We keep hearing from jewellers and wire workers who want parallel-action pliers that don't mark silver, copper or brass. They hold, flatten and straighten small work with them all day, and ordinary pliers pinch at the back and leave dents. I'd like our own, 20,000 a year. Shut, it should be no longer than 155 mm, and it should weigh no more than 170 g. The jaws should open at least 9 mm, with gripping faces at least 20 mm long and 7 mm wide, and each jaw no more than 8 mm high at the tip. The faces should stay parallel within 0.1 mm along their length at any opening. For small hands, keep the span over the grips under 110 mm open, and at least 40 mm shut so nobody gets pinched.

A normal squeeze is 150 N at the middle of the grips, and that should give at least 550 N at the faces. Expect a couple of hundred of those a day for years. Now and then somebody will lean on it with 300 N, with the work right at the tip, and nothing may bend. It should open by itself when the hand relaxes. The gripping faces will wear, so the owner must be able to change them at the bench with ordinary hand tools. It lives indoors, in sweaty hands, with an occasional drop of oil, and shouldn't rust.

We're an ordinary hand-tool works: forging, turning, milling, grinding, presses, a furnace and an assembly bench. Platers, foundries, plastics moulders, wire and spring people, cold headers and fastener stockists are all within reach.

## Design

**What keeps the faces parallel**

A plain scissor joint is the simplest start. With faces 25 mm long that begin about 18 mm ahead of the pivot, a 9 mm gap at the nose is only 3.8 mm at the heel. It pinches at the back, which is the complaint. So the jaws have to be separate from the handles.

I cross two handles on a centre pivot. Each carries a jaw on a screw in front of the pivot and a guide pin behind it. A jaw hangs on one handle's screw and its tail rides on the other handle's pin. Both points move inward by nearly the same amount, so the jaw travels without tilting. The distance from screw to pin grows from 26.4 mm open to 33.2 mm shut. A plain hole at the tail would lock the tool, and extra links would add pivots, each with its own play. A slot takes the 6.8 mm of slide with no extra piece.

With the tool shut and the pivot as origin, the screw sits 16.5 mm forward and 6.5 mm off the centre line. The pin sits 16.7 mm back and 7.5 mm off. Over 20° of swing per handle, the two heights differ by 1.00 to 1.015 mm, so the linkage itself costs almost nothing in parallelism. The jaws open 2 × (16.5 sin 20° − 6.5 (1 − cos 20°)) = 10.5 mm.

Play matters more. Under grip, the screw end of each jaw gives way by half the play in its hole, the centre rivets and the eye, 0.125 mm in all. I put the slot 0.125 mm closer to the gripping face, so the noses lead when the tool is empty and the faces come close to parallel under load.

**Force, and where the screw can go**

The middle of the grip is 64 mm behind the pivot, so 150 N gives 150 × 64 / 16.5 = 580 N at the faces before friction. I expect about 520 N after it. A 15 mm screw arm would recover the loss, but the nut would then stand on the step in the outer handle's cheek. At 16.5 mm the nut's rim just reaches the start of that bend, where the cheek has risen only about 0.02 mm. I keep 16.5 mm, so the shortfall must be made up elsewhere.

At 300 N with the work at the tip, the faces carry about 1,170 N. Near full opening the tail pin then takes 1,170 × 27 / 26.4 = 1,200 N, the screw takes the sum, about 2,360 N, and the centre pivot about 3,860 N.

**Handles that cross without adding weight**

Solid forged grips of about 12.5 × 8 × 70 mm would weigh 55 g each. With the two jaws at about 63 g, that makes 173 g before any fork or fastener. So each handle is a channel pressed from 1.5 mm C45 strip, ending in two cheeks 8.2 mm apart that hold the 8 mm jaws. Annual volume pays for the press tools. The strip is formed soft, then hardened, tempered and zinc plated. Steel this hard can turn brittle in the plating bath, so it must be baked afterwards.

The inner handle's cheeks are flat. The outer handle's step out 1.6 mm a side to pass over them, then return to the same gap at the eye. Each step takes 2.6 mm of run, with bends of 4 mm mean radius. Pressed square to the grip, the front step would be undercut, so the handle lies tilted 30° in the die. The grip stays an open channel so that the punch can leave it, and its rims are rounded to 0.5 mm. A shallow coined pattern of rings and dashes, 0.25 mm deep, gives the fingers a hold.

One long plain centre pin could pinch the turning cheeks when headed, since nothing on it would stop the outer ones. I use two short rivets, each joining one outer cheek to the inner cheek beside it. A shoulder 1.65 mm long leaves the 1.5 mm inner cheek free to turn.

**Jaws and faces**

The jaws are C45, cropped, notched and milled from 12 × 8 mm bright bar, whose drawn back and sides serve as datums. They are hardened and blackened. The nose tapers to 7.2 mm, pad included. Its weakest section is above the dovetail's front corner, 3.65 mm thick: 1,170 N × 6.75 mm / 17.8 mm³ = 440 MPa, before any notch effect. That corner is sharp in the model; it needs a radius, and its peak and fatigue have still to be worked out. A notch clears the centre rivets by 0.75 mm when shut.

The gripping faces are nylon 6 pads, injection moulded. Bonded pads couldn't be changed at the bench, and a screw through the face would mark the work. A dovetail running across the jaw holds each pad against lifting and against a pull along the tool. It is 0.05 mm tight, and the handle's eyes cover the pad's rear corner, so it can't walk out sideways.

**Screws, pins and spring**

The pivot screw is a shoulder screw, cold headed and hardened to class 10.9. Its nut clamps one cheek against the shoulder and leaves the jaw free. So short a clamp loses preload, so the nut gets medium-strength thread lock. The guide pins and centre rivets stay soft, because their second heads are spun at assembly.

The return spring sits across the throat in blind pockets in the jaws: 0.5 mm wire, 4.5 mm outside, 13 active coils, 31 mm free. Its rate is 79,300 × 0.5⁴ / (8 × 4³ × 13) = 0.74 N/mm, so it pushes 3 N open and 11 N shut. The slots' closed ends stop the opening while it is still compressed by 4 mm, so it can't drop out.

I buy the thin M4 nuts (ISO 4035). The spring comes from a spring maker.

**Putting it together**

The inner fork goes between the outer cheeks. Both centre rivets go in from inside, a spacer backs their heads, and the domes are spun from outside. The guide pins follow, with a spacer in the channel. The pads go into the jaws and the spring between them, and that set slides in tail first, the open slots taking the pins. Screws, thread lock and nuts finish it, then oil.

**Check against the brief**

The verdicts on parallel faces, 550 N, 300 N and daily use call for changes that the model below doesn't have yet. All hold up its release.

- No marks on silver, copper or brass: to be tested on annealed wire. If nylon marks it, the pads need a softer plastic.
- Length, 155 mm: met, 140 mm shut, its longest position.
- Mass, 170 g: met by estimate, 140 to 150 g. Grips 10 mm further back, as 550 N needs, add about 6 g (two channels of some 40 mm² section). Stronger cheeks add more, so the sum must be done again with them.
- Opening, 9 mm: met, 10.2 mm at the noses, which lead when the tool is empty.
- Faces, 20 × 7 mm: met, about 23 × 7.9 mm flat after end radii and draft.
- Tip height, 8 mm: met, 7.2 mm.
- Span, under 110 mm and at least 40 mm: met, about 97 mm open and 49 to 50 mm shut. With the grips 10 mm further back, the open span grows by 2 × 10 × sin 20° = 7 mm, to about 104 mm.
- Parallel within 0.1 mm: missed when empty, where the noses can lead by about 0.2 mm. Under grip it isn't shown: the slots' own half play, 0.05 mm, tips the noses apart by up to 2 × 0.05 × 25 / 26.4 = 0.09 mm, less what the zinc fills; to be tested, also with worn joints. The pivots and slots must fit closer, so that the slots' 0.125 mm shift can shrink until the noses lead by less than 0.1 mm at any opening. The fits have still to be worked out, and cost a reaming step for the holes and, after hardening, a grinding pass for the slots.
- 550 N from 150 N: missed, about 520 N after friction, unless the hand sits further back. The grips must move back 10 mm: 150 × 74 / 16.5 = 673 N, about 600 N after friction, in a tool 150 mm long. That friction is a guess, so the force has still to be measured. Loads rise by 16%, so the outer handle's cheeks and the guide pins, already near their limit, must be made stronger too.
- 300 N without bending: to be tested. The soft guide pins reach about 420 MPa in bending, close to what they bear. I estimate a local peak near 1,300 MPa at the root of the outer handle's cheeks, about at yield. With the grips further back, these rise to about 490 and 1,500 MPa, so thicker pins, stronger cheeks and the radius in the jaws' dovetail corner must come before the test.
- Years of daily use: to be tested. At 150 N that peak halves to about 650 MPa, with little margin to the fatigue limit. Further back it is about 750 MPa, so the stronger cheeks need a fatigue sum. So do that dovetail corner and the spring, whose wire reaches about 1,050 MPa shut.
- Opens by itself: to be tested. At full opening the spring leaves only 3 / 3.9 = 0.8 N at the grips, or 3 / 4.5 = 0.7 N once they sit further back, before friction. If that doesn't open it, the spring must be stronger.
- Changing faces: to be tested. One screw and nut come out, the jaw moves 2 mm forward, and the pad pushes out sideways, perhaps with 80 N, which is hard for a thumb. The thread lock must be renewed. If a punch can't shift the pad easily, its 0.05 mm squeeze must shrink.
- Rust: to be tested. The handles are zinc plated, but the blackened jaws and the bare spring depend on oil. If they rust, the jaws need plating and the spring stainless wire.

Thin wire gripped hard will dent the nylon. That is the price of not marking the wire, and the reason the pads come out.

design.py (build123d, millimetres) builds the pieces and their assembly, and ends with product, the parts list, where each made piece names the folder of its shop programs. Its other words: bodies: what moves as one, the first standing still; joins: how the copies of a body hold; joints: a tree, each at 0 in the pose drawn; stops: copies that meet at the end of a range; loops: pins that close a linkage; springs: their two ends; order: each copy with the way it comes from, and how far; show: about six seconds of the product at work; stands: false if it is held, hung or bolted down; set: formed after fitting; along: threaded on before the wire is fixed; yearly: how many are made in a year; spec: the ratings, loads, sizes and flows of such a product.

FILE: design.py
from math import atan2, degrees, radians, tan

from build123d import *


# Linkage, shut: x runs from the centre rivet toward the grips, y outward
SWING = 20  # of each handle; the jaws open 10.5 mm
SCREW_X, SCREW_Y = 16.5, 6.5  # 150 N at the middle of the grips gives 580 N at the pads, about 520 after friction
SLOT_OFFSET = 1
PIN_X, PIN_Y = SCREW_X + SLOT_OFFSET * tan(radians(SWING / 2)), SCREW_Y + SLOT_OFFSET  # keeps the jaws parallel
SCREW_OPEN = Vector(-SCREW_X, SCREW_Y).rotate(Axis.Z, -SWING)
PIN_OPEN = Vector(PIN_X, PIN_Y).rotate(Axis.Z, SWING)
PLAY, FIT = 0.1, 0.05  # running play of the pivots, the slots and beside each cheek; the closer fit of riveted pin and clamped screw
TOE_IN = (2 * PLAY + FIT) / 2  # the grip shifts a jaw by half the play in its hole, the centre rivets and the eye

# Jaw and pad: x runs from the nose, y from the gripping face
JAW_L, JAW_H = 62.5, 13.2
JAW_W, BAR_H = 8, 12  # bright drawn flat bar
NOSE_L, NOSE_H, NOSE_R = 19, 7.2, 1
HOLE_X = 27
FACE_Y = JAW_H - BAR_H  # the steel behind the pad stands back from the gripping face
BEVEL_L, BEVEL_H = 5.5, 3.4
TAIL_CHAMFER, MOUTH_CHAMFER = 1.5, 0.5  # lead the tail into the handle and its slot onto the pin
TAIL = [(JAW_L - BEVEL_L, FACE_Y), (JAW_L, FACE_Y + BEVEL_H), (JAW_L, JAW_H - TAIL_CHAMFER), (JAW_L - TAIL_CHAMFER, JAW_H)]
NOTCH_X, NOTCH_Y, NOTCH_R = HOLE_X + SCREW_X, 4.5, 7  # clears the centre rivets
POCKET_X, POCKET_Y, POCKET_D = 34, 8.2, 4.8  # the spring's seat
PIN_BASE = PIN_OPEN.X - SCREW_OPEN.X
JAW_OPEN = Location(SCREW_OPEN, degrees(TOE_IN / PIN_BASE)) * Pos(-HOLE_X, -SCREW_Y)
SLOT_X = HOLE_X + PIN_BASE  # the slot's end stops the opening
SLOT_Y = PIN_Y - TOE_IN  # the noses lead, and the pads lie parallel once the plated joints' play is taken up
SHUT = SWING - degrees(TOE_IN * HOLE_X / (SCREW_X + PIN_X) / SCREW_X)  # the swing at which the noses meet
PAD_L, PAD_T, PAD_R, DRAFT = 25, 3.2, 0.8, 1
SEAT_R = 3  # the seat runs out behind the pad, clear of its gate
DOVETAIL_W, DOVETAIL_H, DOVETAIL_ANGLE = 11.5, 2.3, 60
PAD_TIGHT, LEAD_IN = 0.05, 0.2  # the dovetail goes in either way round, perhaps with 80 N, which is hard for a thumb; the handle's eyes keep it there
CORE_L, CORE_W, CORE_DEPTH = 5, 3.5, 2  # a hollow that evens out the pad's wall

# Handles, in the frame of the linkage
SHEET, HANDLE_STEEL = 1.5, "steel C45"  # soft-annealed strip, hardened and tempered after pressing
CHEEK = JAW_W / 2 + PLAY + SHEET  # middle plane to the outside of a cheek; the gap is set on a spacer at riveting
TILT = 30  # of the handle in the press, so that both steps of the cheeks leave the die
PULL = Vector(0, 1).rotate(Axis.Z, TILT)
STEP, STEP_R = SHEET + PLAY, 4  # the outer cheeks step over the inner ones
RAMPS, RAMP_TOP, RAMP_FOOT = [180 + TILT, 53], 10.7, 13.3  # directions and distances from the pivot
EYE, EYE_R = (-SCREW_X, -SCREW_Y), 5
INNER_NECK, OUTER_NECK = (-5, 5.5, 5), (12, 5, 10)  # slope, run and radius behind the eye; the step needs the fuller one
BACK_EDGE = [((-8, 6.5), 9), ((13, 14), 8), ((17, 14), 1)]  # corner, radius
# The grip stays an open channel, so that the punch can leave it, and its rims are polished round
RIM_EDGE = [((-9, -11.5), 30), ((6, -5), 60), ((38, 11), 60), ((71, 18.3), 55), ((93.5, 9.5), 5)]
RIM_END, RIM_R = (110, 17), 0.5
OVAL = 0.55  # fullness of an elliptic crown; 1 is nearly square
GRIP = [  # x, y and slope on the back; half width, height and fullness of the crown
    (14, 16, TILT, CHEEK, 2.2, 0.9),
    (26, 18.2, 20, 5.7, 3.5, 0.75),
    (38, 21.2, 13, 5.8, 4.5, 0.6),
    (51, 23.8, 7, 6.1, 5, OVAL),
    (64, 24.6, -2, 6.4, 5, OVAL),
    (78, 22.8, -14, 6.7, 5.5, OVAL),
    (90, 17.5, -34, 6.7, 6.5, OVAL),  # the walls keep their width toward the tip
    (98, 9, -54, 6.7, 7.5, OVAL),
]
WALL, REACH = 25, 60  # depth of the grip before it is trimmed; length of cutters
RINGS, RING_X, RING_PITCH, RING_D = 8, 35, 6.7, 2.6  # grip pattern
ROW_ANGLE, ROW_R = 54, 6.5  # from its middle row round to the outer rows
DASH_L, GROOVE_W, GROOVE_DEPTH = 2.8, 0.3, 0.25

# Rivets, pins, screws and spring; a head is its diameter, height at the rim and height at the crown
PIVOT_HOLE, TAIL_HOLE, PIN_HOLE, SCREW_HOLE = 6, 5, 3.5, 5
PIN_D = PIN_HOLE - FIT
SLOT_W = PIN_D + PLAY  # leaves room for the quench and the pin's zinc; the slot is gauged after hardening
RIVET_DOME, PIN_HEAD, SCREW_HEAD, SCREW_TIP = (7.2, 0.7, 1.5), (4.5, 0.5, 1.8), (6.5, 2, 2.7), (3.5, 0.1, 1.2)
RIVET_HEAD_D, RIVET_HEAD_H = 7.5, 1  # lies inside the fork, flat on a spacer while the dome is spun from outside
RIVET_SHOULDER = STEP + PLAY / 2  # the inner cheek turns on it
SCREW_SHOULDER = 2 * CHEEK - SHEET + PLAY  # the nut clamps one cheek on it, so the jaw stays free; it undoes to change a pad
SPIGOT_HOLE, SPIGOT_L = 4.1, 0.6  # a plain land carries that cheek, and the thread runs out inside it, clear of the nut
THREAD_D, THREAD_PITCH, THREAD_L = 4, 0.7, 3.2  # ISO M4; medium-strength thread lock keeps the nut on
SCREW_L = SCREW_SHOULDER + SPIGOT_L + THREAD_L
DRIVE_W, DRIVE_DEPTH = 1, 1.2  # for an ISO 2380 blade of 0.8 x 5.5
NUT_AF, NUT_H, NUT_CHAMFER, NUT_TURN = 7, 2, 38, 52  # ISO 4035 M4
SPRING_D, WIRE_D = 4.5, 0.5
COILS, SPRING_FREE = 13, 31
SEAT = (JAW_OPEN * Pos(POCKET_X, POCKET_Y)).position
SPRING_L = 2 * SEAT.Y
HANGING = (Align.CENTER, Align.CENTER, Align.MAX)

# The right half is the left one turned over, which puts a rivet, a nut and a screw head underneath
MIDDLE = SCREW_L + SCREW_TIP[2] - CHEEK - PLAY
LEFT = Location((0, 0, MIDDLE), (0, 0, 90))
RIGHT = LEFT * Rot(180, 0, 0)
SIDES = (LEFT, RIGHT)


def across(x, y, slope):
    """A plane across the grip, with its x pointing inward from the back."""
    along = Vector(1, 0).rotate(Axis.Z, slope)
    return Plane((x, y), along.rotate(Axis.Z, -90), along)


def grip_section(half, crown, fullness, inset):
    w, h = half - inset, crown - inset
    with BuildSketch() as section:
        with BuildLine():
            Bezier((inset, 0), (inset, w * fullness), (crown - h * fullness, w), (crown, w))
            Polyline((crown, w), (WALL, w), (WALL, 0))
            mirror(about=Plane.XZ)
        make_face()
    return section.sketch


def grip(inset):
    """The solid within the grip's crown and walls, inset from the outside."""
    with BuildPart() as body:
        for row in GRIP:
            with BuildSketch(across(*row[:3])):
                add(grip_section(*row[3:], inset))
        loft()
    return body.part


def fork(outline, ramps, inset):
    """The solid within the two cheeks, inset from the outside; ramps widen it round the pivot."""
    half, off = CHEEK - inset, SHEET / 2 - inset
    shift = off * tan(atan2(STEP, RAMP_FOOT - RAMP_TOP) / 2)
    with BuildPart() as body:
        extrude(outline, amount=half + STEP if ramps else half, both=True)
        split(bisect_by=across(*GRIP[0][:3]), keep=Keep.BOTTOM)
        for angle in ramps:
            with BuildSketch(Plane.XZ.rotated((0, 0, angle))):
                with BuildLine():
                    face = FilletPolyline((-REACH, half + STEP), (RAMP_TOP + shift, half + STEP), (RAMP_FOOT + shift, half), (REACH, half),
                                          radius=(STEP_R + off, STEP_R - off))
                    Polyline(face @ 1, (REACH, 0), (-REACH, 0), face @ 0)
                make_face()
                mirror(about=Plane.XZ)
            extrude(amount=REACH, both=True, mode=Mode.INTERSECT)
    return body.part


def grip_pattern(body):
    """The grooves coined into the grip's back: three rows of rings, linked by dashes."""
    zigzag = []
    for k, share in enumerate([0, 0.5, 1, 0.5] * RINGS + [0]):
        ridge, _ = body.find_intersection_points(Axis((RING_X + k * RING_PITCH / 4, REACH), (0, -1, 0)))[0]
        out = Vector(0, 1).rotate(Axis.X, share * ROW_ANGLE)
        zigzag.append(body.find_intersection_points(Axis(ridge - (0, ROW_R) + out * REACH, -out))[0])
    with BuildPart() as grooves:
        for k, (spot, normal) in enumerate(zigzag):
            with BuildSketch(Plane(spot, normal.cross(spot - zigzag[k - 1][0]), normal).offset(-GROOVE_DEPTH)):
                if k % 2:
                    Rectangle(GROOVE_W, DASH_L)
                else:
                    Circle(RING_D / 2)
                    Circle(RING_D / 2 - GROOVE_W, mode=Mode.SUBTRACT)
            way = (normal + PULL / PULL.dot(normal)) / 2  # one flank stands square and the other follows the pull
            flare = degrees(atan2((way - normal).length, way.length))
            groove = extrude(amount=(GROOVE_DEPTH + PLAY / 2) * way.length, dir=way, taper=-flare)
            if k % 4:
                mirror(groove, Plane.XY)
    return grooves.part


def handle_outline(neck):
    """The handle's trim line, seen from the side."""
    slope, run, radius = neck
    back, back_radii = zip((Vector(run, EYE_R).rotate(Axis.Z, slope) + EYE, radius), *BACK_EDGE)
    rim, rim_radii = zip(*RIM_EDGE)
    with BuildSketch() as outline:
        with BuildLine():
            eye = CenterArc(EYE, EYE_R, 90 + slope, 180 - slope)
            edge = FilletPolyline(eye @ 0, *back, PULL * REACH + back[-1], radius=back_radii)
            FilletPolyline(eye @ 1, *rim, RIM_END, radius=rim_radii)
            Line(edge @ 1, RIM_END)
        make_face()
    return outline.sketch


def handle_holes(pivot_hole):
    return [(EYE, SPIGOT_HOLE), ((0, 0), pivot_hole), ((PIN_X, PIN_Y), PIN_HOLE)]


def handle(ramps, neck, pivot_hole):
    outline = handle_outline(neck)
    with BuildPart() as body:
        add(grip(0) - grip(SHEET))
        extrude(outline, amount=REACH, both=True, mode=Mode.INTERSECT)
        fillet(body.edges(Select.NEW).filter_by_position(Axis.X, GRIP[1][0], RIM_END[0]), RIM_R)
        add(fork(outline, ramps, 0) - fork(outline, ramps, SHEET))
        add(grip_pattern(body.part), mode=Mode.SUBTRACT)
        for place, diameter in handle_holes(pivot_hole):
            with Locations(place):
                Hole(diameter / 2)
        with Locations(EYE):
            Cylinder(SCREW_HOLE / 2, REACH, align=HANGING, mode=Mode.SUBTRACT)  # the screw's shoulder passes this cheek
    return body.part


def make_inner_handle():
    return handle([], INNER_NECK, PIVOT_HOLE)


def make_outer_handle():
    return handle(RAMPS, OUTER_NECK, TAIL_HOLE)


def dovetail(width):
    with BuildSketch() as sketch:
        with Locations((PAD_L / 2, PAD_T + DOVETAIL_H / 2)):
            Trapezoid(width, DOVETAIL_H, DOVETAIL_ANGLE, rotation=180)
    return sketch.sketch


def make_jaw():
    with BuildPart() as jaw:
        with BuildSketch() as outline:
            Polygon((0, FACE_Y), *TAIL, (NOSE_L, JAW_H), (0, NOSE_H), align=None)
            fillet(outline.vertices().sort_by_distance((0, NOSE_H))[0], NOSE_R)
            SlotCenterPoint((0, PAD_T - SEAT_R), (PAD_L, PAD_T - SEAT_R), 2 * SEAT_R, mode=Mode.SUBTRACT)
            add(dovetail(DOVETAIL_W), mode=Mode.SUBTRACT)
            with Locations((NOTCH_X, NOTCH_Y - NOTCH_R)):
                Circle(NOTCH_R, mode=Mode.SUBTRACT)
            SlotCenterPoint((JAW_L, SLOT_Y), (SLOT_X, SLOT_Y), SLOT_W, mode=Mode.SUBTRACT)
            chamfer(outline.vertices().sort_by_distance((JAW_L, SLOT_Y))[:2], MOUTH_CHAMFER)
        extrude(amount=JAW_W / 2, both=True)
        with Locations((HOLE_X, SCREW_Y)):
            Hole(SCREW_HOLE / 2)
        with Locations(Plane.XZ * Pos(POCKET_X, 0)):
            Hole(POCKET_D / 2, POCKET_Y)
    return jaw.part


def make_pad():
    with BuildPart() as pad:
        with BuildSketch(Plane.XZ.offset(-PAD_T) * Pos(PAD_L / 2, 0)):
            Rectangle(PAD_L, JAW_W)
        extrude(amount=PAD_T, taper=DRAFT)
        fillet(pad.edges().filter_by(Axis.Z).group_by(Axis.Y)[0], PAD_R)
        with BuildPart() as tenon:
            extrude(dovetail(DOVETAIL_W + PAD_TIGHT), amount=JAW_W / 2, both=True)
            chamfer(tenon.edges().group_by(Axis.Y)[1], LEAD_IN)
        with BuildSketch(Plane.XZ.offset(-PAD_T - DOVETAIL_H) * Pos(PAD_L / 2, 0)):
            RectangleRounded(CORE_L, CORE_W, PAD_R)
        extrude(amount=CORE_DEPTH, taper=DRAFT, mode=Mode.SUBTRACT)
    return pad.part


def dome(diameter, rim, height):
    """A round head that stands on z = 0."""
    with BuildPart() as head:
        with BuildSketch(Plane.XZ):
            with BuildLine():
                Polyline((0, height), (0, 0), (diameter / 2, 0), (diameter / 2, rim))
                TangentArc((0, height), (diameter / 2, rim), tangent=(1, 0))
            make_face()
        revolve()
    return head.part


def make_centre_rivet():
    with BuildPart() as rivet:
        with Locations((0, 0, RIVET_HEAD_H)):
            Cylinder(RIVET_HEAD_D / 2, RIVET_HEAD_H, align=HANGING)
        Cylinder((PIVOT_HOLE - PLAY) / 2, RIVET_SHOULDER, align=HANGING)
        Cylinder(TAIL_HOLE / 2, RIVET_SHOULDER + SHEET, align=HANGING)  # swells to fill the outer cheek's hole
        with Locations(rivet.faces().sort_by(Axis.Z)[0]):
            add(dome(*RIVET_DOME))
    return rivet.part


def make_guide_pin():
    with BuildPart() as pin:
        add(dome(*PIN_HEAD))
        Cylinder(PIN_D / 2, CHEEK, align=HANGING)
        mirror(about=Plane.XY.offset(-CHEEK))
    return pin.part


def make_pivot_screw():
    with BuildPart() as screw:
        add(dome(*SCREW_HEAD))
        diameter, _, height = SCREW_HEAD
        with Locations((0, 0, height)):
            Box(2 * diameter, DRIVE_W, DRIVE_DEPTH, align=HANGING, mode=Mode.SUBTRACT)
        Cylinder((SCREW_HOLE - PLAY) / 2, SCREW_SHOULDER, align=HANGING)
        Cylinder((SPIGOT_HOLE - FIT) / 2, SCREW_SHOULDER + SPIGOT_L, align=HANGING)
        Cylinder(THREAD_D / 2, SCREW_L, align=HANGING)
        with Locations(screw.faces().sort_by(Axis.Z)[0]):
            add(dome(*SCREW_TIP))
    return screw.part


def make_nut():
    bore, face = THREAD_D / 2, NUT_AF / 2
    with BuildPart() as nut:
        with BuildSketch(Plane.XZ):
            ridge = (face + NUT_H / 2 / tan(radians(NUT_CHAMFER)), NUT_H / 2)
            Polygon((bore, 0), (face, 0), ridge, (face, NUT_H), (bore, NUT_H), align=None)
        revolve()
        with BuildSketch():
            RegularPolygon(face, 6, major_radius=False)
        extrude(amount=NUT_H, mode=Mode.INTERSECT)
    return nut.part


def make_spring():
    with BuildPart() as spring:
        with BuildSketch():
            Circle(SPRING_D / 2)
            Circle(SPRING_D / 2 - WIRE_D, mode=Mode.SUBTRACT)
        extrude(amount=SPRING_L)
    return spring.part


def at(side, point):
    return list((side * Pos(point)).position)


if __name__ == "__main__":
    jaw, pad, rivet, pin, screw, nut = make_jaw(), make_pad(), make_centre_rivet(), make_guide_pin(), make_pivot_screw(), make_nut()
    assembly = Compound(children=[
        LEFT * Rot(0, 0, SWING) * make_inner_handle(),  # Inner handle-1
        RIGHT * Rot(0, 0, SWING) * make_outer_handle(),  # Outer handle-1
        *[side * JAW_OPEN * jaw for side in SIDES],  # Jaw
        *[side * JAW_OPEN * pad for side in SIDES],  # Pad
        *[side * Location((0, 0, CHEEK + PLAY - RIVET_SHOULDER), (180, 0, 0)) * rivet for side in SIDES],  # Centre rivet
        *[side * Pos(PIN_OPEN) * Pos(0, 0, CHEEK) * pin for side in SIDES],  # Guide pin
        *[side * Pos(SCREW_OPEN) * Location((0, 0, CHEEK + PLAY), 90) * screw for side in SIDES],  # Pivot screw
        *[side * Pos(SCREW_OPEN) * Location((0, 0, -CHEEK - NUT_H), NUT_TURN) * nut for side in SIDES],  # Nut
        LEFT * Location(SEAT, (90, 0, 0)) * make_spring(),  # Spring-1
    ])

product = {
    "name": "Parallel action pliers with nylon jaws",
    "yearly": 20000,
    "pieces": {
        "Inner handle": {"folder": "inner_handle", "material": HANDLE_STEEL, "finish": "zinc steel"},
        "Outer handle": {"folder": "outer_handle", "material": HANDLE_STEEL, "finish": "zinc steel"},
        "Jaw": {"folder": "jaw", "material": "steel C45", "finish": "blackened steel"},
        "Pad": {"folder": "pad", "material": "PA6", "finish": "white plastic"},
        "Centre rivet": {"folder": "centre_rivet", "material": "bolt steel 23MnB4", "finish": "zinc steel", "set": True},
        "Guide pin": {"folder": "guide_pin", "material": "bolt steel 23MnB4", "finish": "zinc steel", "set": True},
        "Pivot screw": {"folder": "pivot_screw", "material": "bolt steel 23MnB4", "finish": "zinc steel",
                        "threads": [{"male": True, "d": THREAD_D, "pitch": THREAD_PITCH,
                                     "from": [0, 0, THREAD_L - SCREW_L], "to": [0, 0, -SCREW_L]}]},
        "Nut": {"bought": "ISO4035 M4", "finish": "zinc steel"},
        "Spring": {"folder": "spring", "material": "spring steel", "finish": "steel"},
    },
    "bodies": {
        "left jaw": ["Jaw-1", "Pad-1"],
        "right jaw": ["Jaw-2", "Pad-2"],
        "inner handle": ["Inner handle-1", "Guide pin-1", "Pivot screw-2", "Nut-2"],
        "outer handle": ["Outer handle-1", "Centre rivet-1", "Centre rivet-2", "Guide pin-2", "Pivot screw-1", "Nut-1"],
    },
    "joins": [
        *[[f"Pad-{k}", f"Jaw-{k}", "press"] for k in (1, 2)],
        *[[f"Centre rivet-{k}", "Outer handle-1", "stake"] for k in (1, 2)],
        ["Guide pin-1", "Inner handle-1", "stake"],
        ["Guide pin-2", "Outer handle-1", "stake"],
        *[[f"Nut-{k}", f"Pivot screw-{k}", "glue"] for k in (1, 2)],  # thread lock
    ],
    "joints": [
        {"name": "left pivot", "type": "hinge", "on": "left jaw", "moves": "outer handle",
         "at": at(LEFT, SCREW_OPEN), "axis": [0, 0, 1], "range": [0, SWING]},
        {"name": "squeeze", "type": "hinge", "on": "outer handle", "moves": "inner handle",
         "at": [0, 0, MIDDLE], "axis": [0, 0, -1], "range": [0, 2 * SHUT]},
        {"name": "right pivot", "type": "hinge", "on": "inner handle", "moves": "right jaw",
         "at": at(RIGHT, SCREW_OPEN), "axis": [0, 0, 1], "range": [0, SWING]},
    ],
    "loops": [
        {"type": "slot", "between": pair, "at": at(side, PIN_OPEN), "axis": [0, 0, 1], "along": list((side * JAW_OPEN).x_axis.direction)}
        for side, pair in zip(SIDES, (["left jaw", "inner handle"], ["right jaw", "outer handle"]))
    ],
    "stops": [
        *[{"joint": "squeeze", "at": 0, "between": [f"Jaw-{k}", f"Guide pin-{k}"]} for k in (1, 2)],
        {"joint": "squeeze", "at": 2 * SHUT, "between": ["Pad-1", "Pad-2"]},
    ],
    "springs": [{"copy": "Spring-1", "from": ["left jaw", at(LEFT, SEAT)], "to": ["right jaw", at(RIGHT, SEAT)]}],
    "order": [
        {"put": ["Outer handle-1"]},
        {"put": ["Inner handle-1"], "from": [-1, 1, 0], "travel": 45},
        {"put": ["Centre rivet-1"], "path": [[0, 0, -5.8], [0, -30, 0]]},
        {"put": ["Centre rivet-2"], "path": [[0, 0, 5.8], [0, -30, 0]]},
        {"put": ["Guide pin-1"], "from": [0, 0, 1], "travel": 20},
        {"put": ["Guide pin-2"], "from": [0, 0, -1], "travel": 20},
        {"group": "jaws", "steps": [
            {"put": ["Jaw-1"]},
            {"put": ["Pad-1"], "from": [0, 0, 1], "travel": 12},
            {"put": ["Spring-1"], "from": [1, 0, 0], "travel": 15},
            {"group": "second jaw", "steps": [{"put": ["Jaw-2"]}, {"put": ["Pad-2"], "from": [0, 0, -1], "travel": 12}]},
            {"put": ["@second jaw"], "from": [1, 0, 0], "travel": 15},
        ]},
        {"put": ["@jaws"], "from": [0, -1, 0], "travel": 50},
        {"put": ["Pivot screw-1"], "from": [0, 0, 1], "travel": 20},
        {"put": ["Pivot screw-2"], "from": [0, 0, -1], "travel": 20},
        {"put": ["Nut-1"], "from": [0, 0, -1], "travel": 8},
        {"put": ["Nut-2"], "from": [0, 0, 1], "travel": 8},
    ],
    "show": [{"move": {"squeeze": angle}, "seconds": 1.5} for angle in (2 * SHUT, 0, 2 * SHUT, 0)],
    "stands": False,
    "spec": {"size": [100, None, None], "grams": 140, "loads": [{"joint": "squeeze", "newtons": 300}]},
}
